# Product brief: quick-setting drawing compass

**Who and why**
- For pupils, students and office users who draw many circles of different sizes. Compasses that hold a radius well are slow to reset, and fast ones slip.

**What it does**
- Draws pencil-lead circles from 10 to 340 mm across.
- Goes from any radius to any other in about 3 seconds.
- Then trims the radius in steps of 0.25 mm or finer.
- Holds its radius with 5 N pressing down on each point.
- The handle stays within 5° of upright at every radius, for twirling between finger and thumb.
- The lead can stand square to the paper on circles up to 280 mm.
- The lead end comes off by hand, to make way for an accessory.

**Handling**
- Any control squeezed to change the radius needs at most 15 N per finger, at the middle of the finger rest, and survives a 50 N squeeze.
- Indoor use.

**Must fit**
- Stock compass lead, 2.0 × 20 mm.
- Stock hardened needle, 1.5 × 20 mm.
- Our case, 190 × 70 × 20 mm inside, with the compass closed.

**Mass**
- 100 g at most.

**Volume and cost**
- 200,000 a year.
- Factory cost €3.50 at most, for a shelf price near €15.

**The maker**
- A maker of small metal and plastic goods, with hand assembly.
- Plastic moulds may have one side action at most.
- The thread rollers are set up for fasteners only; they can't make a thread that has to drive something.

**Design reasoning**

**Fast and firm at once**

The brief asks for two things that pull apart: a new radius in 3 seconds, and no slip under 5 N on each point. I start with the reach. Points 139 mm below the pivots, with each leg swung 42.8° out, give a circle of about 385 mm. With the handle the compass is then about 170 mm long, which suits the 190 mm case.

At that spread a point stands 92 mm sideways from its pivot, so 5 N turns the leg with 5 × 92 = 460 N mm. Friction alone could hold that, but a hub clamped with 150 N gives only 150 × 2 faces × 0.15 × 2.4 mm ≈ 110 N mm. I would need over 600 N on each pivot, and nobody trims 0.25 mm against such a joint.

A threaded cross spindle holds well and trims well. With right- and left-hand threads of 0.75 mm pitch, one turn changes the radius by 2 × 0.75 × 139/29 ≈ 7.2 mm. The wheel's rim has 73 knurl grooves, so one groove is 0.1 mm. But shut to open takes 26 turns. A pitch coarse enough for nine turns would be about 2.2 mm; on a 3 mm rod that is a lead angle of 15°, which runs back at a friction of 0.2. So I keep the fine thread and let go of it: each leg carries a half nut that a finger lever lifts off the spindle.

One half nut and one fixed nut would save a lever. Then the spindle would travel with the fixed leg and the wheel would leave the middle. I need the wheel in the middle, so there are two levers.

**Where the spindle crosses**

A lower spindle loads the threads less. At 40 mm below the pivots it would have to be about 74 mm long, and the case is 70 mm wide. At 29 mm it is 59 mm long. The price is force: fully open, the spindle lies 20.8 mm below the pivots, and each half nut sees 460/20.8 = 22 N.

**Keeping the handle upright**

With both levers pressed the spindle slides freely and can't centre anything. Toothed sectors on the leg tops, module 0.7 on pivots 8.4 mm apart, make the legs swing equally. The 2 mm wheel also runs in a slot in the head's skirt, about 2.3 mm wide where the rim enters, which holds the handle to within half a degree of the middle.

The hubs turn between two 1 mm stainless plates that sit on both pivot screws. A wave washer under each screw head keeps the 150 N on as the plastic creeps. That 110 N mm stops the legs flopping while the levers are pressed. A tapped steel plate takes both screws and spreads 300 N over about 84 mm² of the ABS cheek, or 3.6 MPa. Opening stops when two horns on the hubs meet; the steel plates take that push, so the plastic doesn't.

**The grip on the thread**

A spring of 0.5 mm wire, 4 mm across with six active coils, gives about 2.5 N/mm. Squeezed from 9.8 to 6.8 mm it pushes with 7.5 N. The lever turns that into 7.5 × 14/11 = 9.5 N on the half nut. Without friction to help, ordinary 60° threads would ride out at 9.5/tan 30° = 16 N, below the 22 N. I cut the flanks at 40° included, which gives 9.5/tan 20° = 26 N even without friction.

The spindle passes this thrust to a nylon bush that swivels in an 18° taper in the leg. The bush is slit like a collet, so the thrust also shuts its jaws on the half nut and takes out the play along the spindle.

The lever rocks 5.7° until its end meets the leg. That lifts the fork 1.1 mm and the half nut 0.95 mm, against a thread 0.45 mm deep. A 50 N squeeze over the spring then rests on the pin (21 N at most) and on the lever's end (29 N at most), and bends the lever with up to 29 × 10 ≈ 290 N mm. I choose glass-filled nylon for it.

**Legs, knee and tips**

Glass-filled nylon legs would be lighter, but they have only about a tenth of zinc's stiffness and the points would wander. Milled steel legs can't meet €3.50. Die-cast zinc brings teeth, horns, bush seat, screw holes and spring pocket in one shot; what remains is reaming the pivot, drilling the pin hole and point bore, and sawing the slits and the knee's fork. Cored backs keep the mass down. Castings need draft from a middle parting, and the pivot bores stay free of paint.

The lead leg ends in a fork with a knee. A nylon tongue turns there on an M2 screw, and its tail meets the fork's floor when the leg is straight, so drawing pressure at wide settings lands on a stop. The tongue's hole is an open notch: loosen the knurled nut and the lead end draws off. The tongue's tang stands 0.1 mm clear of its socket and bites only on four corners, by about 0.045 mm each, because a full press fit would strain the 1.4 mm zinc walls. A pin locks it.

Both tips are drilled, slit and drawn shut by an M2 screw and thumb nut. The needle's bore leans 4° inward so the points nearly meet. The lead's bore runs parallel to the leg: if it leaned too, the lead would lean in by up to 4° on circles under about 42 mm, and the knee can't bend outward to correct it. Level with the needle's bore it would have only 0.4 mm of zinc beside it all the way up, so it lies 0.6 mm further out. That leaves 1 mm there, and 0.3 mm to the clamp screw's hole.

**Making the rest**

Head, cover disc and grip strips are ABS. The head's single slide draws downward, from between the cheeks and out of the hollow handle. The other plastic pieces also need one side action each. The half nut's teeth cover well under half a circle, so their core can draw. The spindle is headed from wire and its threads are cut, since our rollers can't make a driving thread. Wheel and thumb nuts are turned brass; screws are cold headed; plates are stamped. Serving €3.50, the bushes, grip strips, friction plates, clamp screws and tip nuts are common to both sides. Wave washers, spring pins, needle and lead are bought.

**Assembly**

1. Press the wheel onto the spindle, up to its collar.
2. Drop a bush into each leg and slide the legs onto the spindle until the teeth mesh.
3. Add friction plates, head, nut plate, washers and pivot screws; set the friction; snap in the disc.
4. Stand the springs in their pockets, hook the half nuts into the levers, lower them on and press in the pins. The grip strips snap over the pins.
5. Press and pin the tongue into the holder, fit the knee screw and slide the holder on.
6. Fit tip screws, needle, lead and nuts, and draw a trial circle.

**Check against the brief**

- Circles 10 to 340 mm: met, about 4 to 385 mm.
- Any radius in 3 s: to be tested by hand.
- Trim of 0.25 mm: met, 0.1 mm per knurl groove.
- Holds at 5 N: met on paper at the worst spread with straight legs, 22 N against 26 N. With the knee bent and the lead square, only the knee nut's friction holds the joint, against 5 × 4.8 ≈ 24 N mm; that is to be tested. The clamps' grip on lead and needle is to be tested; when new they can slip only 0.9 and 1.4 mm before they bottom.
- Handle within 5°: met, if the needle, which reaches about 0.5 mm lower than the lead on small circles, is pricked in by that much. Half a degree with straight legs, about 4° with the lead square at full spread.
- Lead square up to 280 mm: met, from 10 to about 305 mm. At 10 mm the legs already stand half a degree out, so the knee only ever has to bend inward.
- Lead end off by hand: met.
- 15 N per finger: met, about 13 N at mid-rest, 12 mm below the pin, at the end of the stroke. Close to the pin it takes more.
- 50 N squeeze: to be tested; I estimate 60 MPa in the lever.
- Lead and needle: met, bores of 2.05 and 1.55 mm.
- Case: met, about 170 × 59 × 17 mm.
- Mass: estimated at 85 g, to be weighed.
- €3.50 at 200,000 a year: not costed. Cutting the threads, machining the castings and assembling by hand have to be timed and priced before release.
- Indoor use: paint, plating, stainless steel and plastic suit it, but the lever springs are bare spring steel and still need a finish against rust.

A weak spot I accept: the needle leg has no knee, so at full spread the needle leans about 39°.

Weak spots still open: if a bush's jaws failed to shut, the radius could have some 0.3 mm of slack. Play at the pivots adds an estimated 0.2 mm once the friction plates slip. Both must be measured under 5 N, and the half nut's and pivots' 0.03 mm fits tightened if the radius shifts. The wheel sits on only 1.6 mm of seat, so its grip needs a torque test. The disc's snap is light and needs trying on first samples.

design.py (build123d, millimetres) builds the pieces and their assembly, and ends with product, the parts list, where each made piece names the folder of its shop programs. Its other words: bodies: what moves as one, the first standing still; joins: how the copies of a body hold; joints: a tree, each at 0 in the pose drawn; after: joints that move first; holds_by: the pair that keeps a setting, or hand, or load; flexible: thin and springy; stops: copies that meet at the end of a range; loops: pins that close a linkage; couples: gears, screws, belts and cables; springs: their two ends; order: each copy with the way it comes from, and how far; show: about six seconds of the product at work; stands: false if it is held, hung or bolted down; comes_out: pulls right out; along: threaded on before the wire is fixed; yearly: how many are made in a year; spec: the ratings, loads, sizes and flows of such a product; turn: leaves its place by turning; lead: screwed in along its way. Part 1 of 2:

FILE: design.py
"""Quick-setting drawing compass: geared head, centre-wheel spindle, two release levers, knee in the lead leg."""

from math import acos, asin, atan2, cos, degrees, hypot, pi, radians, sin, sqrt, tan

from build123d import *


# Drafts in degrees; play of the fits that set the radius, of located and of moulded running pieces; press fits; snap hooks
MOULD_DRAFT, SLIDE_DRAFT, CAST_DRAFT, CORE_DRAFT = 1, 0.6, 1.7, 3
CLOSE, PLAY, RUN, PRESS = 0.03, 0.1, 0.2, 0.08
HOOK_T, HOOK_W, BARB, BARB_L, LEDGE_SLOPE = 1.1, 1.8, 0.5, 1.3, 10

# Head, about the point midway between the pivots
HEAD_Z, HEAD_R, FLANK_ANGLE, LIP_W, PILLOW_R = 138.5, 10.2, 17.5, 0.5, 2
SKIRT_W, SKIRT_L, GUIDE_W = 10.4, 23.2, 2.2
HANDLE_TOP, HANDLE_W, HANDLE_D, DOME_D, DOME_H = 29.3, 7.2, 6.2, 5.7, 2.5
DISC_D, DISC_CROWN = 14.5, 0.6
HEAD_T, LIP_T = 13.4, 8
BRIDGE_END, BRIDGE_TOP, HANDLE_CORE_D = (8, 4), 7.6, 3.4
DISC_T, DISC_SEAT, DISC_HOOK_AT, DISC_HOOK_L, DISC_HOOK_T = 0.9, 0.4, 6.7, 10.6, 1.25
HUB_T, PLATE_T, PLATE_R = 4.2, 1, 3.3
NUT_PLATE_L, NUT_PLATE_W, NUT_PLATE_T, NUT_PLATE_Y = 13.6, 8, 1.5, 4.5
WASHER_BORE, WASHER_D, WASHER_T, WASHER_GAP = 2.7, 6, 0.5, 0.7  # wave washer DIN 137 M2.5, and its height when the screw is set to about 150 N
PIVOT_D, PIVOT_THREAD, PIVOT_PITCH, PIVOT_HEAD_H, DRIVE_W, DRIVE_H = 2.6, 2.5, 0.45, 1.4, 0.7, 0.7
DISC_Y, PLATE_Y = HEAD_T / 2 - DISC_SEAT, HUB_T / 2 + PLATE_T
GAP, SEAT_Y = 2 * PLATE_Y + PLAY, PLATE_Y + WASHER_GAP
PIVOT_L, PIVOT_SHANK_L = SEAT_Y + DISC_Y - RUN, SEAT_Y + PLATE_Y + RUN

# Legs, about their pivot: x outward, z up along the inner edge
SPREAD = 4.5
INNER, RECESS, RECESS_Z, OUTER, EDGE_R = -3.7, -2.8, -37.6, 7.3, 0.4
TIP_X, TIP_Z, HEEL_R = 1.7, -131.3, 1.4
SHOULDER_FROM, SHOULDER_ANGLE = (2.2, 5), 2.6
GRIP_TOP, GRIP_END, WAIST = (OUTER, -34), (5.5, -73), (6.4, -73.4)
GRIP_W, GRIP_T, GRIP_END_T = 5.4, 1.4, 1
GRIP_HOOK_Z, GRIP_HOOK_AT, GRIP_HOOK_L, KEY_L, KEY_W, KEY_H = -20.5, 8, 5.5, 8, 1.5, 1.5
LEG_T, SLOT_W, SLOT_Y, CORE_DEPTH, WALL = 6, 3.5, 0.1, 4.5, 1.4
MODULE, TEETH, PRESSURE_ANGLE, TIP_R, BACKLASH = 0.7, 12, 25, 4.8, 0.07
HORN_Z, HORN_H = 3.7, 0.9
PIVOT_X = MODULE * TEETH / 2
ROOT_R = PIVOT_X - 1.25 * MODULE

# Spindle, wheel, bushes and half nuts
BUSH_X, BUSH_Z = 0.7, -29
SPINDLE_L, END_D, END_L, END_R = 59, 2, 2.2, 0.5
THREAD_D, PITCH, THREAD_DEPTH, THREAD_ROOT, THREAD_ANGLE = 3, 0.75, 0.45, 0.18, 40
THREAD_FROM, CENTRE_D = 2.4, 0.9  # run-outs beside the wheel and centres in the ends, for cutting the threads
WHEEL_D, WHEEL_W, KNURL_PITCH, KNURL_DEPTH, RIM_CHAMFER = 16.2, 2, 0.7, 0.2, 0.3
BUTTON_D, BUTTON_H, BUTTON_CROWN = 5.1, 1.1, 0.5
WHEEL_BORE, LEAD_IN, STOP_D, STOP_T, STOP_SUNK = 3.2, 0.3, 4, 0.5, 0.4
BUSH_D, FLANGE_D, FLANGE_T, CONE_D, CONE_ANGLE = 4.8, 6, 0.8, 5.8, 18
JAW_GAP, JAW_ROOT, LAND, FLARE_ANGLE = 1, 0.6, 2.6, 20
NUT_D, NUT_W, NUT_FOOT, NUT_PLAY, TOOTH_CLEAR = 3.2, 2.3, 0.9, 0.15, 0.05
NECK_D, SHOULDER_D, SHOULDER_T = 2.3, 4.6, 0.8
THREAD_TO, STOP_X, SEAT_D = SPINDLE_L / 2 - END_L, STOP_SUNK - WHEEL_W / 2, WHEEL_BORE + PRESS

# Levers, about the leg's pivot
PIN_Z, PIN_D, PIN_L = -40, 1.5, 8
LEVER_END, LEVER_R, LEVER_T, RING_D = -64, 3.4, 1.8, 5.6
DISH, DISH_DEPTH = [(-2.9, -33.9), (1.9, -45.8), (5.6, -65)], 0.3
RIDGES, RIDGE_D = [[(-2.8, -39.6), (1.3, -51.9), (3, -63.4)], [(-2.8, -44.5), (-0.5, -53), (0.9, -63.4)]], 0.5
LEVER_Y, KNUCKLE_D, LUG_W, LUG_R, LUG_FILLET = 5.4, 2.1, 4, 2, 1
SPRING_AT, SPRING_D, SPRING_WIRE, SPRING_FLOOR, SPRING_FREE = (1, -54), 4, 0.5, 1.4, 9.8
SPRING_L = LEVER_Y + SPRING_FLOOR
KNUCKLE_Y = LEVER_Y + LEVER_T - KNUCKLE_D / 2
BUTTON_Y = LEVER_Y + LEVER_T + NUT_PLAY

# Knee, tips and clamps, about the leg's pivot
KNEE_X, KNEE_Z, FORK_Z, COLLAR_Z, HOLDER_Z, TONGUE_X, TAIL_X = 2.2, -86, -78.2, -92.3, -93.9, 5.3, 7.7
CLAMP_X, CLAMP_Z, NEEDLE_X, NEEDLE_TILT, LEAD_X = 0.7, -122.8, -2.3, 4, -1.7  # the lead runs parallel to its leg, so that the knee can always square it
LEAD_D, LEAD_OUT = 2, 6.9  # standard 2 mm compass lead
NEEDLE_D, NEEDLE_OUT, NEEDLE_TIP = 1.5, 7.4, 0.08
SCREW_D, SCREW_PITCH, DIMPLE_D = 2, 0.4, 0.8
TIP_NUT_D, TIP_NUT_BEVEL, KNEE_NUT_D, KNEE_NUT_BEVEL, THUMB_H = 8.2, 0.8, 9.2, 0.4, 3.2
FORK_W, FORK_SLIT_Z, COLLAR_T = 2.8, -66, 5
TANG_W, TANG_T, TANG_L, SOCKET_X, SOCKET_L, CROSS_PIN_AT = 5.4, 3.2, 8, 1, 11, (-2.4, -99)
SOCKET_R, TANG_R = 0.9, 0.45
SLIT_W, SLIT_Z, BORE_L, BORE_PLAY, POINT_L = 0.6, -107, 14, 0.05, 20
SCREW_HOLE, SCREW_NECK_D, SCREW_NECK_L, SCREW_HEAD_D, SCREW_HEAD_H, SCREW_THREAD_L = 2.1, 2.3, 1.2, 3.8, 1, 4
BOSS_D, BOSS_H = 4.4, 1
KNEE_R, SCREW_L = KNEE_X - INNER, LEG_T + THUMB_H

# Travel in degrees (SHUT_SWING in radians): of the wheel and a leg from this setting to shut and to fully open, of a lever, and of the knee
ARM = hypot(BUSH_X, BUSH_Z)
ARM_ANGLE = radians(SPREAD) + atan2(BUSH_X, -BUSH_Z)
NUT_X, SPINDLE_Z = PIVOT_X + ARM * sin(ARM_ANGLE), HEAD_Z - ARM * cos(ARM_ANGLE)
SHUT_SWING = radians(SPREAD) + (PIVOT_X + INNER) / -TIP_Z
SHUT, OPEN = (PIVOT_X + ARM * sin(ARM_ANGLE - SHUT_SWING) - NUT_X) / PITCH * 360, 23 * 360
OPEN_ANGLE = asin((NUT_X + OPEN / 360 * PITCH - PIVOT_X) / ARM)
OPEN_SWING = degrees(OPEN_ANGLE - ARM_ANGLE)
GUIDE_END = -ARM * cos(OPEN_ANGLE) + sqrt(WHEEL_D**2 - GAP**2) / 2 + RUN  # the legs stop before the wheel gets there
ROCK = degrees((LEVER_Y - LEG_T / 2) / (PIN_Z - LEVER_END))
BEND = 180 - 2 * degrees(atan2(KNEE_R, KNEE_Z - COLLAR_Z))

FRONT, BACK = Plane.XZ.offset(LEG_T / 2), Plane.XZ.offset(-LEG_T / 2)
GRIP_AT = Pos(GRIP_TOP[0], 0, GRIP_TOP[1]) * Rot(Y=degrees(atan2(GRIP_TOP[0] - GRIP_END[0], GRIP_TOP[1] - GRIP_END[1])))
DISC_AT = Plane((0, -DISC_Y, 0), x_dir=(0, 0, 1), z_dir=(0, -1, 0))
GRIP_HOOKS = Plane((0, 0, GRIP_HOOK_Z), x_dir=(0, 0, 1), z_dir=(1, 0, 0))
CROSS_PIN = Pos(CROSS_PIN_AT[0], 0, CROSS_PIN_AT[1]) * Rot(Y=-90)
NEEDLE_BORE, LEAD_BORE = Pos(NEEDLE_X, 0, TIP_Z) * Rot(Y=NEEDLE_TILT), Pos(LEAD_X, 0, TIP_Z)
PIVOTS = GridLocations(2 * PIVOT_X, 0, 2, 1)
UP = (Align.CENTER, Align.CENTER, Align.MIN)


def polar(r, angle):
    return r * cos(radians(angle)), r * sin(radians(angle))


def other_hand(part):
    return part.mirror(Plane.YZ)


def drafted(outline, thickness, draft, radius=0):
    """An outline in XZ made solid, with draft from its middle plane to both faces, and rounded edges."""
    with BuildPart() as part:
        extrude(outline, thickness / 2, dir=(0, 0, 1), taper=draft)
        if radius:
            fillet(part.edges().group_by(Axis.Z)[-1], radius)
        mirror(about=Plane.XY)
    return part.part.rotate(Axis.X, 90)


def hooks(at, length, root):
    """Two snap arms that hang from z = 0, with their barbs outward from x = -at and at; the sloping ledges pull the piece home."""
    ledge = lambda x: (at + x, -length - (x - RUN) * tan(radians(LEDGE_SLOPE)))
    tip = -length - BARB_L
    with BuildPart() as arms:
        with BuildSketch(Plane.XZ):
            Polygon((at - root - 0.3, 0), (at - root, -0.4), (at - HOOK_T + 0.06, tip), (at, tip), (at + BARB, -length - 0.3), ledge(BARB), ledge(0), (at, -0.4), (at + 0.15, 0), align=None)
            mirror(about=Plane.YZ)
        extrude(amount=HOOK_W, both=True)
        with BuildSketch(Plane.YZ):
            Trapezoid(HOOK_W, -tip, 90 - SLIDE_DRAFT, rotation=180, align=(Align.CENTER, Align.MIN))
        extrude(amount=2 * at, both=True, mode=Mode.INTERSECT)
    return arms.part


def windows(at, more=0.0):
    """The openings that those arms spring through; more lengthens them outward, to take the barbs."""
    length = HOOK_T + BARB + RUN + more
    with BuildSketch() as openings:
        with GridLocations(2 * (at + PLAY + more) - length, 0, 2, 1):
            RectangleRounded(length, HOOK_W + RUN + more, 0.3)
    return openings.sketch


def head_outline():
    with BuildSketch() as outline:
        with BuildLine():
            crown = CenterArc((0, 0), HEAD_R, -FLANK_ANGLE, 180 + 2 * FLANK_ANGLE)
            flank = TangentArc(crown @ 1, (-SKIRT_W / 2, -SKIRT_L), tangent=crown % 1)
            mirror(flank, Plane.YZ)
            Line((-SKIRT_W / 2, -SKIRT_L), (SKIRT_W / 2, -SKIRT_L))
        make_face()
    return outline.sketch


def head_core():
    """The room between the cheeks and inside the handle, which opens downward."""
    reach, slope = 2 * SKIRT_L, tan(radians(SLIDE_DRAFT))
    x, z = BRIDGE_END
    with BuildPart() as core:
        with BuildSketch(Plane.XZ):
            with BuildLine():
                Polyline((x, z), (14, z - 1), (15, -reach), (-15, -reach), (-14, z - 1), (-x, z))
                ThreePointArc((-x, z), (0, BRIDGE_TOP), (x, z))
            make_face()
        extrude(amount=GAP, both=True)
        with BuildSketch(Plane.YZ):
            Polygon(*[(side * (GAP / 2 - h * slope), h) for side, h in ((1, -reach), (1, HEAD_R), (-1, HEAD_R), (-1, -reach))], align=None)
        extrude(amount=20, both=True, mode=Mode.INTERSECT)
        with Locations((0, 0, z)):
            Cone(HANDLE_CORE_D / 2, HANDLE_CORE_D / 2 - 0.3, HANDLE_TOP - z, align=UP)
        fillet(core.edges().sort_by(Axis.Z)[-1], 1)
    return core.part


def make_head():
    with BuildPart() as head:
        add(drafted(head_outline(), LIP_T, MOULD_DRAFT))
        with BuildSketch(Plane.XZ.offset(LIP_T / 2)):
            add(head_outline())
            offset(amount=-LIP_W)
        extrude(amount=(HEAD_T - LIP_T) / 2, taper=MOULD_DRAFT)
        fillet(head.faces().sort_by(Axis.Y)[0].edges().sort_by(Axis.Z)[1:], PILLOW_R)
        with BuildSketch(Plane.XZ.offset(GAP / 2 - 0.5)):
            with Locations((0, GUIDE_END - SKIRT_L / 2)):
                RectangleRounded(GUIDE_W, SKIRT_L, 0.1)
        extrude(amount=HEAD_T / 2, taper=-4, mode=Mode.SUBTRACT)
        with BuildSketch(DISC_AT.offset(GAP / 2 - DISC_Y - RUN)):
            add(windows(DISC_HOOK_AT))
        extrude(amount=HEAD_T / 2, taper=-CAST_DRAFT, mode=Mode.SUBTRACT)
        split(bisect_by=Plane.XZ)
        mirror(about=Plane.XZ)
        with BuildSketch(DISC_AT.offset(-DISC_HOOK_L)):  # the disc's barbs catch in the rear cheek
            add(windows(DISC_HOOK_AT, BARB + PLAY))
        extrude(amount=-HEAD_T / 2, taper=-CORE_DRAFT, mode=Mode.SUBTRACT)
        with BuildSketch(DISC_AT):
            Circle(DISC_D / 2 + PLAY)
        extrude(amount=DISC_SEAT, taper=-CORE_DRAFT, mode=Mode.SUBTRACT)
        with BuildSketch(Plane.XZ):  # the handle's flared foot and its dome
            with BuildLine():
                flare = TangentArc((HANDLE_D / 2, HEAD_R + 1), (LIP_T / 2 - 0.2, HEAD_R - 0.9), tangent=(0, -1))
                Polyline(flare @ 1, (0, HEAD_R - 0.9), (0, HEAD_R + 1), flare @ 0)
            make_face()
            with BuildLine():
                dome = TangentArc((0, HANDLE_TOP + DOME_H), (DOME_D / 2, HANDLE_TOP), tangent=(1, 0))
                Polyline(dome @ 1, (0, HANDLE_TOP), dome @ 0)
            make_face()
        revolve(axis=Axis.Z)
        with BuildSketch(Plane.XY.offset(HEAD_R + 1)):
            Circle(HANDLE_D / 2)
        with BuildSketch(Plane.XY.offset(HANDLE_TOP)):
            Ellipse(HANDLE_W / 2, DOME_D / 2 + 0.1)
        loft()
        add(head_core(), mode=Mode.SUBTRACT)
        with BuildSketch(Plane.XZ):  # holes of the pivot screws
            with PIVOTS:
                Circle((PIVOT_D + PLAY) / 2)
        extrude(amount=HEAD_T, mode=Mode.SUBTRACT)
        with BuildSketch(Plane.XZ):  # washers and screw heads pass the rear cheek and bear on steel; the legs' friction is set here
            with PIVOTS:
                Circle(WASHER_D / 2 + PLAY / 2)
        extrude(amount=-HEAD_T, taper=-SLIDE_DRAFT, mode=Mode.SUBTRACT)
        with BuildSketch(Plane.XZ.offset(NUT_PLATE_Y)):  # pocket of the nut plate
            SlotOverall(NUT_PLATE_L + RUN, NUT_PLATE_W + RUN)
        extrude(amount=DISC_Y - NUT_PLATE_Y, taper=-MOULD_DRAFT, mode=Mode.SUBTRACT)
    return head.part


def make_disc():
    with BuildPart() as disc:
        with BuildSketch(Plane.XZ):
            with BuildLine():
                rim = Polyline((0, DISC_T + DISC_CROWN), (0, 0), (DISC_D / 2, 0), (DISC_D / 2 - 0.05, DISC_T))
                TangentArc(rim @ 0, rim @ 1, tangent=(1, 0))
            make_face()
        revolve(axis=Axis.Z)
        add(hooks(DISC_HOOK_AT, DISC_HOOK_L, DISC_HOOK_T))
    return disc.part


def make_nut_plate():
    """Takes both pivot screws, and spreads their pull over the front cheek."""
    with BuildPart() as plate:
        with BuildSketch():
            SlotOverall(NUT_PLATE_L, NUT_PLATE_W)
        extrude(amount=NUT_PLATE_T)
        with PIVOTS:
            Hole(PIVOT_THREAD / 2)
    return plate.part


def make_friction_plate():
    """One lies on each side of the hubs. They tie the pivots together, bear the opening stop's force, and keep the legs from turning the screws."""
    with BuildPart() as plate:
        with BuildSketch():
            SlotCenterToCenter(2 * PIVOT_X, 2 * PLATE_R)
        extrude(amount=PLATE_T)
        with PIVOTS:
            Hole(PIVOT_D / 2)
    return plate.part


def make_wave_washer():  # drawn flat
    with BuildPart() as washer:
        Cylinder(WASHER_D / 2, WASHER_T, align=UP)
        Hole(WASHER_BORE / 2)
    return washer.part


def make_pivot_screw():
    """Its plain shank runs through the hub and both friction plates."""
    with BuildPart() as screw:
        Cylinder(WASHER_D / 2, PIVOT_HEAD_H, align=UP)
        chamfer(screw.edges().sort_by(Axis.Z)[-1], 0.2)
        for d, length in ((PIVOT_D - CLOSE, PIVOT_SHANK_L), (PIVOT_THREAD, PIVOT_L)):
            with Locations((0, 0, -length)):
                Cylinder(d / 2, length, align=UP)
        with Locations((0, 0, PIVOT_HEAD_H)):
            Box(2 * WASHER_D, DRIVE_W, 2 * DRIVE_H, mode=Mode.SUBTRACT)
    return screw.part


def sector(first):
    """Four involute teeth on the leg's hub, from the angle given."""
    alpha = radians(PRESSURE_ANGLE)
    base = PIVOT_X * cos(alpha)
    half = lambda r: degrees(pi / 2 / TEETH - BACKLASH / 2 / PIVOT_X + tan(alpha) - alpha - tan(acos(base / r)) + acos(base / r))
    with BuildSketch() as tooth:
        with BuildLine():
            flank = ThreePointArc(*[polar(r, half(r)) for r in (base, PIVOT_X, TIP_R)])
            Polyline(flank @ 0, (ROOT_R - 0.5, (flank @ 0).Y), (ROOT_R - 0.5, 0))
            Line(flank @ 1, ((flank @ 1).X, 0))
            mirror(about=Plane.XZ)
        make_face()
    with BuildSketch() as gear:
        Circle(ROOT_R)
        with PolarLocations(0, 4, first, 4 * 360 / TEETH):
            add(tooth.sketch)
    return drafted(gear.sketch, LEG_T, CAST_DRAFT)


def horn():
    """The stop on the leg's hub: drawn fully open, where its face meets the other leg's on the centre line."""
    with BuildSketch() as outline:
        Polygon((-2.2, 2.2), (1.6, 3.4), (-2.2, 5), (-PIVOT_X, HORN_Z + HORN_H), (-PIVOT_X, HORN_Z), align=None)
    return drafted(outline.sketch, HUB_T + RUN, CAST_DRAFT).rotate(Axis.Y, SPREAD + OPEN_SWING)


def cored(pockets):
    """Pockets in the back of a casting, each (top, its outer x, bottom, its outer x)."""
    with BuildPart() as cores:
        with BuildSketch(BACK) as plan:
            for z0, x0, z1, x1 in pockets:
                x = WALL + (RECESS if z0 > RECESS_Z else INNER)
                Polygon((x, z0), (x, z1), (x1, z1), (x0, z0), align=None)
            fillet(plan.vertices(), 1)
        extrude(amount=CORE_DEPTH, taper=CORE_DRAFT)
        fillet(cores.edges().group_by(Axis.Y)[0], 0.5)
    return cores.part


def catch(top, bottom):
    """A pocket whose outer wall lies under a barb of the grip strip."""
    wall = lambda z: GRIP_TOP[0] + (GRIP_END[0] - GRIP_TOP[0]) * (z - GRIP_TOP[1]) / (GRIP_END[1] - GRIP_TOP[1]) - GRIP_HOOK_L + RUN
    return top, wall(top), bottom, wall(bottom)


def cored_hole(x, z, d):
    """A hole from front to back, d across in the middle, with draft toward both faces."""
    with BuildPart() as hole:
        with Locations(Plane.XZ * Pos(x, z)):
            Cone(d / 2, d / 2 + LEG_T / 2 * tan(radians(CAST_DRAFT)), LEG_T / 2, align=UP)
        mirror(about=Plane.XZ)
    return hole.part


def bush_cone():
    """The taper that the swivel bush and its seat in the leg share."""
    slope = tan(radians(CONE_ANGLE))
    with BuildPart() as cone:
        with Locations(Plane.XZ):
            Cone(CONE_D / 2 - LEG_T / 2 * slope, CONE_D / 2 + FLANGE_T * slope, LEG_T / 2 + FLANGE_T, align=UP)
    return cone.part


def grip_key(play=0.0):
    """The rib that takes a finger's push along the grip strip off its snap arms."""
    with BuildPart() as key:
        with BuildSketch(GRIP_HOOKS.offset(-KEY_H - play)):
            RectangleRounded(KEY_L + play, KEY_W + play, 0.4)
        extrude(amount=KEY_H + play + 0.5, taper=-4)
    return key.part


def side_cores():
    """The spindle's slot and the grip strip's windows and keyway, which open outward."""
    with BuildPart() as cores:
        for x, top, bottom in ((RECESS - 1, 5.6, -1.5), (OUTER + 5, 6.1, -11)):
            with BuildSketch(Plane.YZ.offset(x)):
                with Locations((SLOT_Y, BUSH_Z + (top + bottom) / 2)):
                    RectangleRounded(SLOT_W + 2 * (x - RECESS) * tan(radians(SLIDE_DRAFT)), top - bottom, 0.4)
        loft(ruled=True)
        with BuildSketch(Plane(GRIP_AT * GRIP_HOOKS.location).offset(-GRIP_HOOK_L - RUN)):
            add(windows(GRIP_HOOK_AT))
        extrude(amount=2 * GRIP_HOOK_L, taper=-CORE_DRAFT)
        add(GRIP_AT * grip_key(PLAY))
    return cores.part

def leg(foot, first_tooth, pockets, machined):
    """What both legs share, from the gear down to the end of the grip; foot runs on from the inner edge round to there."""
    with BuildSketch() as outline:
        with BuildLine():
            add(foot)
            Polyline(WAIST, (GRIP_END[0], GRIP_END[1] - 0.1), GRIP_TOP, (OUTER, -25))
            ThreePointArc((OUTER, -25), (5.5, -13), (PIVOT_X, 0))
            RadiusArc((PIVOT_X, 0), (RECESS, 0), (RECESS - PIVOT_X) / 2)
            Polyline((RECESS, 0), (RECESS, RECESS_Z + 0.3), (INNER, RECESS_Z))
        make_face()
    with BuildPart() as part:
        add(drafted(outline.sketch, LEG_T, CAST_DRAFT, EDGE_R))
        with BuildSketch(Plane(Pos(SHOULDER_FROM[0], -LEG_T / 2, SHOULDER_FROM[1]) * Rot(Y=-SHOULDER_ANGLE))):
            with BuildLine():
                crown = ThreePointArc((-0.5, -0.03), (2, 0.3), (4.5, 1.15))
                Polyline(crown @ 1, (4.5, -1), (-0.5, -1), crown @ 0)
            make_face()
        extrude(amount=KNEE_Z - SHOULDER_FROM[1], mode=Mode.SUBTRACT)
        add([sector(first_tooth), horn()])
        for side in (-1, 1):  # the hub is thinner, for the friction plates
            with BuildSketch(Plane.XZ.offset(side * HUB_T / 2)):
                Rectangle(4 * OUTER, 2 * (PLATE_R + 0.4))
                Rectangle(4 * OUTER, OUTER, align=(Align.CENTER, Align.MIN))
            extrude(amount=side * LEG_T, taper=-CORE_DRAFT, mode=Mode.SUBTRACT)
        add(side_cores(), mode=Mode.SUBTRACT)
        add(cored([(-5.5, 3.2, -21.8, 5.3), catch(-43.8, -50.4), catch(-57.6, -65), (-66.5, 4.1, -73, 3.8), *pockets]), mode=Mode.SUBTRACT)
        with BuildSketch(FRONT):  # pocket of the lever's lug
            with Locations((BUSH_X, PIN_Z)):
                RectangleRounded(LUG_W + 0.7, 2 * LUG_R + 1.4, 0.5)
        extrude(amount=LEG_T / 2 + LUG_R + 0.2, dir=(0, 1, 0), taper=2.5, mode=Mode.SUBTRACT)
        with Locations(Plane.XZ.offset(-SPRING_FLOOR) * Pos(*SPRING_AT)):  # pocket of the spring
            Cone(SPRING_D / 2 + 0.1, SPRING_D / 2 + 0.35, LEG_T / 2 + SPRING_FLOOR, align=UP, mode=Mode.SUBTRACT)
        with Locations((BUSH_X, 0, BUSH_Z)):  # the bush's seat as cast: a taper in front, a guide behind
            add(bush_cone(), mode=Mode.SUBTRACT)
            with Locations(Plane.ZX):
                Cone(BUSH_D / 2, BUSH_D / 2 + PLAY, LEG_T / 2, align=UP, mode=Mode.SUBTRACT)
        add(cored_hole(0, 0, PIVOT_D - 0.4), mode=Mode.SUBTRACT)
        if machined:
            with Locations(Plane.XZ):
                Cylinder(PIVOT_D / 2, LEG_T, mode=Mode.SUBTRACT)
            with Locations(Plane.YZ * Pos(0, PIN_Z)):
                Cylinder(PIN_D / 2, 3 * OUTER, mode=Mode.SUBTRACT)
    return part.part


def drilled(d, depth):
    """A blind hole up the z axis, with the drill's point."""
    with BuildPart() as hole:
        with BuildSketch(Plane.XZ):
            Polygon((0, -1), (d / 2, -1), (d / 2, depth), (0, depth + 0.3 * d), align=None)
        revolve(axis=Axis.Z)
    return hole.part


def tip_cuts(d, at):
    """Bore and slit of a tip clamp."""
    with BuildPart() as cuts:
        with Locations(at):
            add(drilled(d + BORE_PLAY, BORE_L))
        with Locations((0, 0, TIP_Z - 1)):
            Box(2 * OUTER, SLIT_W, SLIT_Z - TIP_Z + 1, align=UP)
    return cuts.part


def make_needle_leg(machined=True):
    with BuildLine() as foot:
        Polyline((INNER, RECESS_Z), (INNER, TIP_Z), (TIP_X, TIP_Z))
        ThreePointArc((TIP_X, TIP_Z), (4.9, -105), WAIST)
        fillet(foot.vertices().group_by(Axis.Y)[0], 0.6)
    with BuildPart() as part:
        add(leg(foot.line, 135, [(-74.5, 4.9, -89, 4.5), (-90.5, 4.4, -105.5, 3.4)], machined))
        add(cored_hole(CLAMP_X, CLAMP_Z, SCREW_HOLE), mode=Mode.SUBTRACT)
        if machined:
            add(tip_cuts(NEEDLE_D, NEEDLE_BORE), mode=Mode.SUBTRACT)
    return other_hand(part.part)


def make_lead_leg(machined=True):
    end = KNEE_Z - KNEE_R
    with BuildLine() as foot:
        Line((INNER, RECESS_Z), (INNER, KNEE_Z))
        RadiusArc((INNER, KNEE_Z), (KNEE_X, end), -KNEE_R)
        Polyline((KNEE_X, end), (TONGUE_X, end), (5.9, FORK_Z + 0.3), (WAIST[0], FORK_Z + 0.9), WAIST)
    with BuildPart() as part:
        add(leg(foot.line, 120, [], machined))
        add(cored_hole(KNEE_X, KNEE_Z, SCREW_HOLE), mode=Mode.SUBTRACT)
        if machined:
            with Locations((0, 0, end - 1)):
                Box(2 * OUTER, FORK_W, FORK_Z - end + 1, align=UP, mode=Mode.SUBTRACT)
                Box(2 * OUTER, SLIT_W, FORK_SLIT_Z - end + 1, align=UP, mode=Mode.SUBTRACT)  # lets the cheeks spring
    return part.part


def tang(length, clear=0.0, radius=SOCKET_R):
    """The tongue's flat, tapered tang, or the socket that is cast for it. The tang's faces stand clear; its four sharper corners crush in."""
    with BuildPart() as part:
        with BuildSketch(Plane.XY.offset(HOLDER_Z + RUN)):
            with Locations((SOCKET_X, 0)):
                RectangleRounded(TANG_W - 2 * clear, TANG_T - 2 * clear, radius)
        extrude(amount=-length - RUN, taper=2)
    return part.part


def make_lead_holder(machined=True):
    with BuildSketch() as outline:
        with BuildLine():
            Polyline((6, HOLDER_Z), (INNER, HOLDER_Z), (INNER, TIP_Z), (TIP_X, TIP_Z))
            ThreePointArc((TIP_X, TIP_Z), (4.4, -113), (6, HOLDER_Z))
        make_face()
        for corner, radius in (((6, HOLDER_Z), 0.6), ((INNER, HOLDER_Z), 0.6), ((INNER, TIP_Z), 0.6), ((TIP_X, TIP_Z), HEEL_R)):
            fillet(outline.vertices().sort_by_distance(corner)[0], radius)
    with BuildPart() as holder:
        add(drafted(outline.sketch, LEG_T, CAST_DRAFT, EDGE_R))
        add(cored_hole(CLAMP_X, CLAMP_Z, SCREW_HOLE), mode=Mode.SUBTRACT)
        add(tang(SOCKET_L), mode=Mode.SUBTRACT)
        if machined:
            add(tip_cuts(LEAD_D, LEAD_BORE), mode=Mode.SUBTRACT)
            with Locations(CROSS_PIN * Pos(Z=-PIN_L)):  # hole of the cross pin
                add(drilled(PIN_D, PIN_L + PLAY), mode=Mode.SUBTRACT)
    return holder.part


def make_knee_tongue():
    with BuildSketch() as blade:
        with BuildLine():
            edge = Polyline((INNER + PLAY, KNEE_Z), (INNER + PLAY, COLLAR_Z - 1), (TONGUE_X, COLLAR_Z - 1), (TONGUE_X, KNEE_Z - 2), (TAIL_X, KNEE_Z), (TAIL_X, FORK_Z), (KNEE_X + 1.5, FORK_Z), (KNEE_X - 0.5, KNEE_Z + 5))
            TangentArc(edge @ 0, edge @ 1, tangent=(0, 1))
        make_face()
        with Locations((KNEE_X, FORK_Z)):  # open notch: with the knee nut loose, the holder draws off its screw to make way for an accessory
            SlotCenterToCenter(2 * (FORK_Z - KNEE_Z), SCREW_HOLE, rotation=90, mode=Mode.SUBTRACT)
    with BuildSketch() as collar:
        Polygon((INNER, COLLAR_Z), (INNER, HOLDER_Z), (TONGUE_X + PLAY, HOLDER_Z), (TONGUE_X + PLAY, COLLAR_Z), align=None)
    with BuildPart() as tongue:
        add(drafted(blade.sketch, FORK_W - PLAY, MOULD_DRAFT))
        add(drafted(collar.sketch, COLLAR_T, MOULD_DRAFT))
        add(tang(TANG_L, PLAY, TANG_R))
        with Locations(CROSS_PIN):
            Cylinder(PIN_D / 2, 2 * PIN_L, mode=Mode.SUBTRACT)
    return tongue.part


def make_grip_strip():
    length = GRIP_TOP[1] - GRIP_END[1] - PLAY
    with BuildPart() as grip:
        with BuildSketch(Plane.XZ):
            with BuildLine():
                Polyline((GRIP_END_T, PLAY - length), (0, -length), (0, 0), (GRIP_END_T - 0.1, -0.3), (GRIP_T, -1.6), (GRIP_T, -6.2), (GRIP_T - 0.2, -6.8), (GRIP_T, -7.6))
                ThreePointArc((GRIP_T, -7.6), (GRIP_T + 0.15, -22), (GRIP_END_T, PLAY - length))
            make_face()
        extrude(amount=GRIP_W / 2, both=True)
        with BuildSketch(Plane.YZ):
            with Locations((0, -length / 2)):
                RectangleRounded(GRIP_W, length, 0.6)
        extrude(amount=2 * GRIP_T, taper=4, mode=Mode.INTERSECT)
        with BuildSketch(Plane.YZ):  # notch for the spindle
            RectangleRounded(THREAD_D + 0.3, 9, 1)
        extrude(amount=2 * GRIP_T, mode=Mode.SUBTRACT)
        add([GRIP_HOOKS * hooks(GRIP_HOOK_AT, GRIP_HOOK_L, HOOK_T), grip_key()])
    return grip.part


def threaded(start, end, clear=0.0):
    """A right-hand length of the spindle along x; one groove faces the front at the half nut. clear raises crests and roots, and leaves the flanks."""
    r, root, slope = THREAD_D / 2 + clear, THREAD_D / 2 - THREAD_DEPTH + clear, tan(radians(THREAD_ANGLE / 2))
    floor = THREAD_ROOT / 2 + clear * slope
    mouth = floor + (THREAD_DEPTH + 0.03) * slope
    with BuildPart() as groove:
        with BuildSketch(Plane.XZ):
            Polygon((root, floor), (root, -floor), (r + 0.03, -mouth), (r + 0.03, mouth), align=None)
        sweep(path=Edge.make_helix(PITCH, PITCH, r), is_frenet=True)
    along = Plane((NUT_X, 0, 0), x_dir=(0, -1, 0), z_dir=(1, 0, 0))
    with BuildPart() as rod:
        with Locations(along * Pos(Z=start - NUT_X) * Rot(Z=100)):
            Cylinder(r, end - start, align=UP)
        chamfer(rod.edges().filter_by(GeomType.CIRCLE), 0.3)
        with Locations(*[along * Pos(Z=k * PITCH) for k in range(int((start - NUT_X) // PITCH) - 1, int((end - NUT_X) // PITCH) + 2)]):
            add(groove.part, mode=Mode.SUBTRACT)
    return rod.part


def make_spindle():
    with BuildPart() as spindle:
        with Locations(Plane.YZ):
            Cylinder(END_D / 2, SPINDLE_L)
        fillet(spindle.edges().filter_by(GeomType.CIRCLE), END_R)
        for side in (-1, 1):
            with Locations(Pos(X=side * SPINDLE_L / 2) * Rot(Y=-side * 90)):
                Cone(CENTRE_D / 2, 0, CENTRE_D * cos(radians(30)), align=UP, mode=Mode.SUBTRACT)
        with BuildSketch():  # the collar that stops the wheel, its knurled seat, and a lead-in
            x0, x1 = STOP_X - STOP_T, WHEEL_W / 2 + LEAD_IN
            Polygon((x0, END_D / 4), (x1, END_D / 4), (x1, THREAD_D / 2), (WHEEL_W / 2, SEAT_D / 2), (STOP_X, SEAT_D / 2), (STOP_X, STOP_D / 2), (x0, STOP_D / 2), align=None)
        revolve(axis=Axis.X)
        half = threaded(THREAD_FROM, THREAD_TO)
        add([half, other_hand(half)])
    return spindle.part


def knurl(d, length):
    """The grooves of a straight knurl."""
    with BuildPart() as grooves:
        with BuildSketch():
            with PolarLocations(d / 2, round(pi * d / KNURL_PITCH)):
                Rectangle(KNURL_DEPTH * sqrt(2), KNURL_DEPTH * sqrt(2), rotation=45)
        extrude(amount=length, both=True)
    return grooves.part


def make_wheel():
    with BuildPart() as wheel:
        Cylinder(WHEEL_D / 2, WHEEL_W)
        chamfer(wheel.edges().filter_by(GeomType.CIRCLE), RIM_CHAMFER)
        with Locations((0, 0, WHEEL_W / 2)):  # the spindle's collar lies in the counterbore
            CounterBoreHole(WHEEL_BORE / 2, (STOP_D + PLAY) / 2, STOP_SUNK)
        add(knurl(WHEEL_D, WHEEL_W), mode=Mode.SUBTRACT)
    return wheel.part


def flatted(along=0.0, across=0.0):
    """The half nut's section: round, with two flats that keep its teeth along the spindle."""
    with BuildSketch() as section:
        Circle((NUT_D + along) / 2)
        Rectangle(2 * NUT_D, NUT_W + across, mode=Mode.INTERSECT)
    return section.sketch


def bush_core():
    """The half nut's pocket and the slit between the bush's two jaws, which open to the front."""
    with BuildPart() as core:
        with BuildSketch(Plane.XZ):
            add(flatted(CLOSE, NUT_PLAY))
        extrude(amount=3 * LEG_T)
        with BuildSketch(Plane.XZ.offset(-JAW_ROOT)):
            Rectangle(JAW_GAP, 2 * FLANGE_D)
        extrude(amount=3 * LEG_T)
    return core.part


def make_swivel_bush():
    """A collet: the lever's spring presses it, through half nut and spindle, into the leg's taper, which centres it and shuts its jaws on the half nut."""
    with BuildPart() as bush:
        add(bush_cone())
        with Locations(Plane.XZ):
            Cylinder(FLANGE_D / 2, 2 * LEG_T, mode=Mode.INTERSECT)
            Cylinder(BUSH_D / 2, LEG_T)
        chamfer(bush.edges().sort_by(Axis.Y)[-1], 0.3)
        with BuildSketch(Plane.XY.shift_origin((0, -PLAY / 2, 0))):  # the spindle lies against the back of this hole, whose mouths flare clear of the thread
            r, x = (THREAD_D + PLAY) / 2, FLANGE_D / 2
            mouth = r + (x - LAND / 2) * tan(radians(FLARE_ANGLE))
            Polygon((-x, 0), (x, 0), (x, mouth), (LAND / 2, r), (-LAND / 2, r), (-x, mouth), align=None)
        revolve(axis=Axis((0, -PLAY / 2, 0), (1, 0, 0)), mode=Mode.SUBTRACT)
        add(bush_core(), mode=Mode.SUBTRACT)
    return bush.part


def make_right_half_nut():
    with BuildPart() as nut:
        with BuildSketch(Plane.XZ.offset(NUT_FOOT)):  # toothed body
            add(flatted())
        extrude(amount=KNUCKLE_Y - KNUCKLE_D / 2 - SHOULDER_T - NUT_FOOT)
        chamfer(nut.faces().sort_by(Axis.Y)[-1].edges(), 0.25)
        with Locations((-NUT_X, 0, 0)):
            add(threaded(NUT_X - NUT_D, NUT_X + NUT_D, TOOTH_CLEAR), mode=Mode.SUBTRACT)
        with BuildSketch() as turned:
            with BuildLine():
                top, seat = BUTTON_Y + BUTTON_H, KNUCKLE_Y - KNUCKLE_D / 2
                shoulder = [(0, SHOULDER_T - seat), (SHOULDER_D / 2, SHOULDER_T - seat), (SHOULDER_D / 2, -seat), (NECK_D / 2, -seat)]
                side = Polyline((0, -top - BUTTON_CROWN), *shoulder, (NECK_D / 2, -BUTTON_Y), (BUTTON_D / 2 - 0.4, -BUTTON_Y), (BUTTON_D / 2, -BUTTON_Y - 0.2), (BUTTON_D / 2, -top))
                TangentArc(side @ 0, side @ 1, tangent=(1, 0))
            make_face()
            fillet(turned.vertices().sort_by(Axis.Y)[1], 0.4)
        revolve(axis=Axis.Y)
    return nut.part


def make_left_half_nut():
    return other_hand(make_right_half_nut())


def make_right_lever():
    with BuildSketch() as outline:
        with BuildLine():
            nose = CenterArc((BUSH_X, BUSH_Z), LEVER_R, 0, 180)
            Polyline(nose @ 1, (BUSH_X - LEVER_R, RECESS_Z + 0.1), (INNER + 0.2, RECESS_Z - 0.1), (INNER + 0.2, -57), (-2.4, LEVER_END), (5.3, LEVER_END))
            ThreePointArc((5.3, LEVER_END), (6.2, -49), (6.5, -36.5))
            TangentArc(nose @ 0, (6.5, -36.5), tangent=(0, -1))
        make_face()
        fillet(outline.vertices().group_by(Axis.Y)[0], 1)
    under, face = Plane.XZ.offset(LEVER_Y), Plane.XZ.offset(LEVER_Y + LEVER_T)
    skirt = LEVER_Y - LEG_T / 2 - RUN
    with BuildPart() as lever:
        with BuildSketch(under):
            add(outline.sketch)
        extrude(amount=LEVER_T, taper=MOULD_DRAFT)
        fillet(lever.faces().sort_by(Axis.Y)[0].edges(), 0.4)
        floor = face.offset(-DISH_DEPTH)
        with BuildSketch(floor):  # dish for the finger, with two curved ridges
            with BuildLine():
                ThreePointArc(*DISH)
                Polyline(DISH[0], (INNER - 1, DISH[0][1]), (INNER - 1, DISH[2][1]), DISH[2])
            make_face()
        extrude(amount=2 * DISH_DEPTH, taper=-45, mode=Mode.SUBTRACT)
        for points in RIDGES:
            with BuildLine(floor) as ridge:
                ThreePointArc(*points)
            with BuildSketch(Plane(ridge.line @ 0, x_dir=(0, 1, 0), z_dir=ridge.line % 0)):
                Circle(RIDGE_D / 2)
            sweep()
        with BuildSketch(under):
            add(outline.sketch)
            offset(amount=-1.1, mode=Mode.SUBTRACT)
        skirts = extrude(amount=-skirt, mode=Mode.PRIVATE)
        with BuildSketch(Plane.YZ):
            Polygon((-LEVER_Y, BUSH_Z - FLANGE_D / 2 - 0.3), (-LEVER_Y, LEVER_END + 2), (skirt - LEVER_Y, PIN_Z + 1), (skirt - LEVER_Y, BUSH_Z - FLANGE_D / 2 - 0.6), align=None)
        add(skirts & extrude(amount=OUTER, both=True, mode=Mode.PRIVATE))
        with BuildSketch(Plane.YZ.offset(BUSH_X)):  # lug
            with BuildLine():
                eye = CenterArc((0, PIN_Z), LUG_R, -90, 180)
                Polyline(eye @ 1, (-LEVER_Y, PIN_Z + LUG_R + 0.1), (-LEVER_Y, PIN_Z - LUG_R - 0.1), eye @ 0)
            make_face()
            with Locations((0, PIN_Z)):
                Circle(PIN_D / 2 + PLAY, mode=Mode.SUBTRACT)
        extrude(amount=LUG_W / 2, both=True)
        fillet(lever.edges(Select.LAST).filter_by(Axis.X).group_by(Axis.Y)[0], LUG_FILLET)
        with Locations(under * Pos(*SPRING_AT) * Rot(X=180)):  # spigot of the spring
            Cone(SPRING_D / 2 - SPRING_WIRE - 0.15, 1, 1.2, align=UP)
        with Locations(face * Pos(BUSH_X, BUSH_Z)):
            Cylinder(RING_D / 2, 0.6, mode=Mode.SUBTRACT)
        with Locations(Plane.YZ.offset(BUSH_X) * Pos(-KNUCKLE_Y, BUSH_Z)):  # knuckles that bear on the half nut
            Cylinder(KNUCKLE_D / 2, BUTTON_D - 0.6)
        with BuildSketch(Plane.XZ):
            with Locations((BUSH_X, BUSH_Z + LEVER_R)):
                SlotCenterToCenter(2 * LEVER_R, NECK_D + 0.3, rotation=90)
        extrude(amount=2 * LEVER_Y, mode=Mode.SUBTRACT)
    return lever.part


def make_left_lever():
    return other_hand(make_right_lever())


def make_lever_spring():
    with BuildPart() as spring:
        Cylinder(SPRING_D / 2, SPRING_L, align=UP)
        Cylinder(SPRING_D / 2 - SPRING_WIRE, SPRING_L, align=UP, mode=Mode.SUBTRACT)
    return spring.part


def make_spring_pin():
    """Slotted spring pin, ISO 8752."""
    with BuildPart() as pin:
        with Locations((0, 0, -PIN_L / 2)):
            Cylinder(PIN_D / 2, PIN_L)
            chamfer(pin.edges().filter_by(GeomType.CIRCLE), 0.35, 0.15)
            Cylinder(PIN_D / 2 - 0.3, PIN_L, mode=Mode.SUBTRACT)
        with Locations((0, -PIN_D / 2, -PIN_L / 2)):
            Box(0.18, PIN_D, PIN_L, mode=Mode.SUBTRACT)
    return pin.part


def make_clamp_screw():
    with BuildPart() as screw:
        Cylinder(SCREW_HEAD_D / 2, SCREW_HEAD_H, align=UP)
        chamfer(screw.edges().sort_by(Axis.Z)[-1], 0.4)
        with Locations((0, 0, -SCREW_L)):
            Cylinder(SCREW_D / 2, SCREW_L, align=UP)
            chamfer(screw.edges().sort_by(Axis.Z)[0], 0.2)
            Cone(DIMPLE_D / 2, 0, DIMPLE_D / 3, align=UP, mode=Mode.SUBTRACT)
        with Locations((0, 0, -SCREW_NECK_L)):  # knurled neck that keys it in the rear jaw, pressed in with a shim in the slit
            Cylinder(SCREW_NECK_D / 2, SCREW_NECK_L, align=UP)
    return screw.part


def thumb_nut(d, bevel):
    r = d / 2
    with BuildPart() as nut:
        with BuildSketch(Plane.XZ):
            Polygon((0, 0), (BOSS_D / 2, 0), (BOSS_D / 2, BOSS_H), (r - RIM_CHAMFER, BOSS_H), (r, BOSS_H + RIM_CHAMFER), (r, THUMB_H - RIM_CHAMFER), (r - bevel, THUMB_H), (0, THUMB_H), align=None)
        revolve(axis=Axis.Z)
        Hole(SCREW_D / 2)
        add(knurl(d, THUMB_H), mode=Mode.SUBTRACT)
    return nut.part


def make_tip_nut():
    return thumb_nut(TIP_NUT_D, TIP_NUT_BEVEL)


def make_knee_nut():
    return thumb_nut(KNEE_NUT_D, KNEE_NUT_BEVEL)


def make_needle():
    with BuildPart() as needle:
        with BuildSketch(Plane.XZ):
            Polygon((0, 0), (NEEDLE_TIP / 2, 0), (NEEDLE_D / 2, NEEDLE_OUT), (NEEDLE_D / 2, POINT_L), (0, POINT_L), align=None)
        revolve(axis=Axis.Z)
    return needle.part


def make_lead():
    with BuildPart() as lead:
        Cylinder(LEAD_D / 2, POINT_L, align=UP)
        with BuildSketch(Plane.XZ):  # chisel point, bevelled on the outer side
            Polygon((-LEAD_D / 2 + 0.15, 0), (LEAD_D, 0), (LEAD_D, 9), align=None)
        extrude(amount=LEAD_D, both=True, mode=Mode.SUBTRACT)
    return lead.part


HEAD = Pos(Z=HEAD_Z)
RIGHT, LEFT = HEAD * Pos(X=PIVOT_X) * Rot(Y=-SPREAD), HEAD * Pos(X=-PIVOT_X) * Rot(Y=SPREAD)
SIDES = ((-1, LEFT), (1, RIGHT))
CLAMPS = [LEFT * Pos(-CLAMP_X, 0, CLAMP_Z), RIGHT * Pos(CLAMP_X, 0, CLAMP_Z), RIGHT * Pos(KNEE_X, 0, KNEE_Z)]

PINS = [at * Pos(side * INNER, 0, PIN_Z) * Rot(Y=-side * 90) for side, at in SIDES] + [RIGHT * CROSS_PIN]
FORWARD, BACKWARD, ABOUT = Rot(X=90), Rot(X=-90), Rot(Z=180)

NEEDLE_AT, LEAD_AT = LEFT * ABOUT * NEEDLE_BORE, RIGHT * LEAD_BORE

if __name__ == "__main__":
    pivot_screw, washer, plate, grip, bush = make_pivot_screw(), make_wave_washer(), make_friction_plate(), make_grip_strip(), make_swivel_bush()
    spring, pin, clamp_screw, tip_nut = make_lever_spring(), make_spring_pin(), make_clamp_screw(), make_tip_nut()
    assembly = Compound(children=[
        HEAD * make_head(),  # Head-1
        HEAD * DISC_AT.location * make_disc(),  # Disc-1
        HEAD * FORWARD * Pos(Z=NUT_PLATE_Y) * make_nut_plate(),  # Nut plate-1
        *[HEAD * facing * Pos(Z=HUB_T / 2) * plate for facing in (FORWARD, BACKWARD)],  # Friction plate
        *[HEAD * BACKWARD * Pos(side * PIVOT_X, 0, PLATE_Y) * washer for side in (-1, 1)],  # Wave washer
        *[HEAD * BACKWARD * Pos(side * PIVOT_X, 0, SEAT_Y) * pivot_screw for side in (-1, 1)],  # Pivot screw
        LEFT * make_needle_leg(),  # Needle leg-1
        RIGHT * make_lead_leg(),  # Lead leg-1
        *[at * GRIP_AT * grip for at in (LEFT * ABOUT, RIGHT)],  # Grip strip
        Pos(Z=SPINDLE_Z) * make_spindle(),  # Spindle-1
        Pos(Z=SPINDLE_Z) * Rot(Y=-90) * make_wheel(),  # Wheel-1
        *[Pos(side * NUT_X, 0, SPINDLE_Z) * bush for side in (-1, 1)],  # Swivel bush
        Pos(-NUT_X, 0, SPINDLE_Z) * make_left_half_nut(),  # Left half nut-1
        Pos(NUT_X, 0, SPINDLE_Z) * make_right_half_nut(),  # Right half nut-1
        LEFT * make_left_lever(),  # Left lever-1
        RIGHT * make_right_lever(),  # Right lever-1
        *[at * pin for at in PINS],  # Spring pin
        *[at * Pos(side * SPRING_AT[0], SPRING_FLOOR, SPRING_AT[1]) * FORWARD * spring for side, at in SIDES],  # Lever spring
        RIGHT * make_knee_tongue(),  # Knee tongue-1
        RIGHT * make_lead_holder(),  # Lead holder-1
        *[at * BACKWARD * Pos(Z=LEG_T / 2) * clamp_screw for at in CLAMPS],  # Clamp screw
        *[at * FORWARD * Pos(Z=LEG_T / 2) * tip_nut for at in CLAMPS[:2]],  # Tip nut
        CLAMPS[2] * FORWARD * Pos(Z=LEG_T / 2) * make_knee_nut(),  # Knee nut-1
        NEEDLE_AT * Pos(Z=-NEEDLE_OUT) * make_needle(),  # Needle-1
        LEAD_AT * Pos(Z=-LEAD_OUT) * make_lead(),  # Lead-1
    ])


def spot(at, x=0, y=0, z=0):
    return list((at * Pos(x, y, z)).position)


def way(at, x=0, y=0, z=0):
    return list((at * Pos(x, y, z)).position - at.position)


def made(name, material, finish, *threads):
    return {name: {"folder": name.lower().replace(" ", "_"), "material": material, "finish": finish, **({"threads": list(threads)} if threads else {})}}


def thread(male, z0, z1, d=SCREW_D, pitch=SCREW_PITCH, x=0):
    return {"male": male, "d": d, "pitch": pitch, "from": [x, 0, z0], "to": [x, 0, z1]}


X, Y, Z, FRONTWARD = [1, 0, 0], [0, 1, 0], [0, 0, 1], [0, -1, 0]
HANDS = [("left", "needle leg", -1, LEFT, 1), ("right", "lead leg", 1, RIGHT, 2)]
POINTS = [("needle", "needle leg", "Needle leg-1", NEEDLE_AT, POINT_L - NEEDLE_OUT), ("lead", "holder", "Lead holder-1", LEAD_AT, POINT_L - LEAD_OUT)]
GREY, BLACK = "#3c3d3f plastic", "#0e0e10 paint"

product = {
    "name": "Quick-setting drawing compass",
    "yearly": 200000,
    "stands": False,
    "pieces": {
        **made("Head", "ABS", "#232325 plastic"),
        **made("Disc", "ABS", "#232325 plastic"),
        **made("Nut plate", "galvanised steel DX51D", "zinc steel", *[thread(False, 0, NUT_PLATE_T, PIVOT_THREAD, PIVOT_PITCH, x) for x in (-PIVOT_X, PIVOT_X)]),
        **made("Friction plate", "stainless steel 430", "steel"),
        "Wave washer": {"bought": "DIN137 M2.5"},
        **made("Pivot screw", "cold-heading steel C10C", "zinc steel", thread(True, -PIVOT_L, -PIVOT_SHANK_L - PIVOT_PITCH, PIVOT_THREAD, PIVOT_PITCH)),
        **made("Needle leg", "zinc", BLACK),
        **made("Lead leg", "zinc", BLACK),
        **made("Grip strip", "ABS", GREY),
        **made("Spindle", "steel C45", "nickel"),  # headed from wire; its threads are cut, since the shop's rollers leave no helix for a half nut to run in
        **made("Wheel", "brass C360", "nickel"),
        **made("Swivel bush", "PA6", "black plastic"),
        **made("Left half nut", "acetal (POM)", "#2c2c2e plastic"),
        **made("Right half nut", "acetal (POM)", "#2c2c2e plastic"),
        **made("Left lever", "PA6-GF30", GREY),
        **made("Right lever", "PA6-GF30", GREY),
        "Spring pin": {"bought": "slotted spring pin ISO 8752 1.5 x 8, heavy duty, 1.58 kN", "material": "spring steel", "finish": "oiled spring steel", "grams": 0.066, "flexible": True},
        **made("Lever spring", "spring steel", "steel"),
        **made("Knee tongue", "PA6-GF30", GREY),
        **made("Lead holder", "zinc", BLACK),
        **made("Clamp screw", "cold-heading steel C10C", "nickel", thread(True, -SCREW_L, SCREW_THREAD_L - SCREW_L)),
        **made("Tip nut", "brass C360", "nickel", thread(False, 0, THUMB_H)),
        **made("Knee nut", "brass C360", "nickel", thread(False, 0, THUMB_H)),
        "Needle": {"bought": "compass needle 1.5 x 20, hardened, point ground", "material": "stainless steel 420", "finish": "steel", "grams": 0.2},
        "Lead": {"bought": "compass lead 2 x 20, HB", "material": "graphite", "finish": "#4a4a4c plastic", "grams": 0.12},
    },
    "bodies": {
        "head": ["Head-1", "Disc-1", "Nut plate-1", "Friction plate-1", "Friction plate-2", "Wave washer-1", "Wave washer-2", "Pivot screw-1", "Pivot screw-2"],
        "needle leg": ["Needle leg-1", "Grip strip-1", "Spring pin-1", "Lever spring-1", "Clamp screw-1"],
        "lead leg": ["Lead leg-1", "Grip strip-2", "Spring pin-2", "Lever spring-2", "Clamp screw-3"],
        "spindle": ["Spindle-1", "Wheel-1"],
        "holder": ["Knee tongue-1", "Lead holder-1", "Spring pin-3", "Clamp screw-2"],
        "needle": ["Needle-1"], "lead": ["Lead-1"],
        "needle nut": ["Tip nut-1"], "lead nut": ["Tip nut-2"], "knee nut": ["Knee nut-1"],
        **{f"{hand} bush": [f"Swivel bush-{n}"] for hand, _, _, _, n in HANDS},
        **{f"{hand} {piece}": [f"{hand.title()} {piece}-1"] for hand in ("left", "right") for piece in ("half nut", "lever")},
    },
    "joins": [
        ["Disc-1", "Head-1", "snap"], ["Grip strip-1", "Needle leg-1", "snap"], ["Grip strip-2", "Lead leg-1", "snap"],
        ["Spring pin-1", "Needle leg-1", "press"], ["Spring pin-2", "Lead leg-1", "press"], ["Spring pin-3", "Lead holder-1", "press"],
        ["Knee tongue-1", "Lead holder-1", "press"], ["Spring pin-3", "Knee tongue-1", "press"],
        # These four seats are knurled; they are drawn plain
        ["Wheel-1", "Spindle-1", "press"], ["Clamp screw-1", "Needle leg-1", "press"], ["Clamp screw-2", "Lead holder-1", "press"], ["Clamp screw-3", "Lead leg-1", "press"],
    ],
    "joints": [
        *[joint for hand, limb, side, at, n in HANDS for joint in (
            {"name": limb, "type": "hinge", "on": "head", "moves": limb, "at": spot(at), "axis": [0, -side, 0], "range": [-degrees(SHUT_SWING), OPEN_SWING], "holds_by": ["Friction plate-2", f"{limb.capitalize()}-1"]},
            {"name": f"{hand} swivel", "type": "hinge", "on": limb, "moves": f"{hand} bush", "at": [side * NUT_X, 0, SPINDLE_Z], "axis": Y},
            {"name": f"{hand} lever", "type": "hinge", "on": limb, "moves": f"{hand} lever", "at": spot(at, side * BUSH_X, 0, PIN_Z), "axis": way(at, 1), "range": [0, ROCK]},
            {"name": f"{hand} lift", "type": "slide", "on": f"{hand} bush", "moves": f"{hand} half nut", "at": [side * NUT_X, -LEG_T / 2, SPINDLE_Z], "axis": FRONTWARD},
        )],
        # The threads run in the half nuts, which the springs press on through the levers; the bushes only carry the spindle
        # With both levers pressed, the legs swing through this whole range by hand and the spindle slides without turning
        {"name": "wheel", "type": "screw", "on": "right bush", "moves": "spindle", "at": [NUT_X, 0, SPINDLE_Z], "axis": [-1, 0, 0], "pitch": PITCH, "range": [SHUT, OPEN], "holds_by": ["Right half nut-1", "Spindle-1"]},
        # The knee bends at any setting until the lead meets the other leg; its whole range needs the legs open
        {"name": "knee", "type": "turn-slide", "on": "lead leg", "moves": "holder", "at": spot(CLAMPS[2]), "axis": way(RIGHT, z=-1), "about": Y, "range": {"turn": [0, BEND], "slide": [0, 2 * (FORK_Z - KNEE_Z)]},
         "comes_out": True, "after": {"wheel": OPEN, "knee nut": 180}, "holds_by": ["Lead leg-1", "Knee tongue-1"]},
        # The clamps are drawn with their play still open; a quarter turn more closes it
        *[{"name": nut, "type": "screw", "on": on, "moves": nut, "at": spot(at, y=-LEG_T / 2), "axis": FRONTWARD, "pitch": SCREW_PITCH, "range": [0, 360 * (THUMB_H / SCREW_PITCH + 1)], "comes_out": True}
          for nut, on, at in zip(("needle nut", "lead nut", "knee nut"), ("needle leg", "holder", "lead leg"), CLAMPS)],
        *[{"name": point, "type": "slide", "on": on, "moves": point, "at": spot(at), "axis": way(at, z=-1), "range": [inside - BORE_L, inside + 1], "comes_out": True,
           "after": {f"{point} nut": 180}, "holds_by": [jaws, f"{point.title()}-1"]} for point, on, jaws, at, inside in POINTS],
    ],
    "couples": [{"follows": "needle leg", "drive": "lead leg", "ratio": 1, "between": ["Needle leg-1", "Lead leg-1"]}],
    "loops": [
        {"between": ["head", "spindle"], "type": "slot", "at": [0, 0, SPINDLE_Z], "axis": Y, "along": Z},
        *[{"between": ["spindle", "left bush"], "type": "slot", "at": [-NUT_X + x, 0, SPINDLE_Z], "axis": Y, "along": X} for x in (-2, 2)],
        *[{"between": [f"{hand} lever", f"{hand} half nut"], "type": "slot", "at": [side * NUT_X, -KNUCKLE_Y, SPINDLE_Z], "axis": way(at, 1), "along": way(at, z=1)} for hand, _, side, at, _ in HANDS],
    ],
    "stops": [
        {"joint": "wheel", "at": SHUT, "between": ["Needle leg-1", "Lead holder-1"]},
        {"joint": "wheel", "at": OPEN, "between": ["Needle leg-1", "Lead leg-1"]},
        *[{"joint": f"{hand} lever", "at": ROCK, "between": [f"{hand.title()} lever-1", f"{limb.capitalize()}-1"]} for hand, limb, *_ in HANDS],
        *[{"joint": f"{hand} lever", "at": 0, "between": [f"{hand.title()} half nut-1", "Spindle-1"]} for hand, *_ in HANDS],
        *[{"joint": joint, "at": at, "between": ["Knee tongue-1", "Lead leg-1"]} for joint, at in (("knee.turn", 0), ("knee.turn", BEND), ("knee.slide", 0))],
        *[{"joint": point, "at": inside - BORE_L, "between": [f"{point.title()}-1", jaws]} for point, _, jaws, _, inside in POINTS],
    ],
    "springs": [
        {"copy": f"Lever spring-{n}", "from": [limb, spot(at, side * SPRING_AT[0], SPRING_FLOOR, SPRING_AT[1])], "to": [f"{hand} lever", spot(at, side * SPRING_AT[0], -LEVER_Y, SPRING_AT[1])]}
        for hand, limb, side, at, n in HANDS
    ],
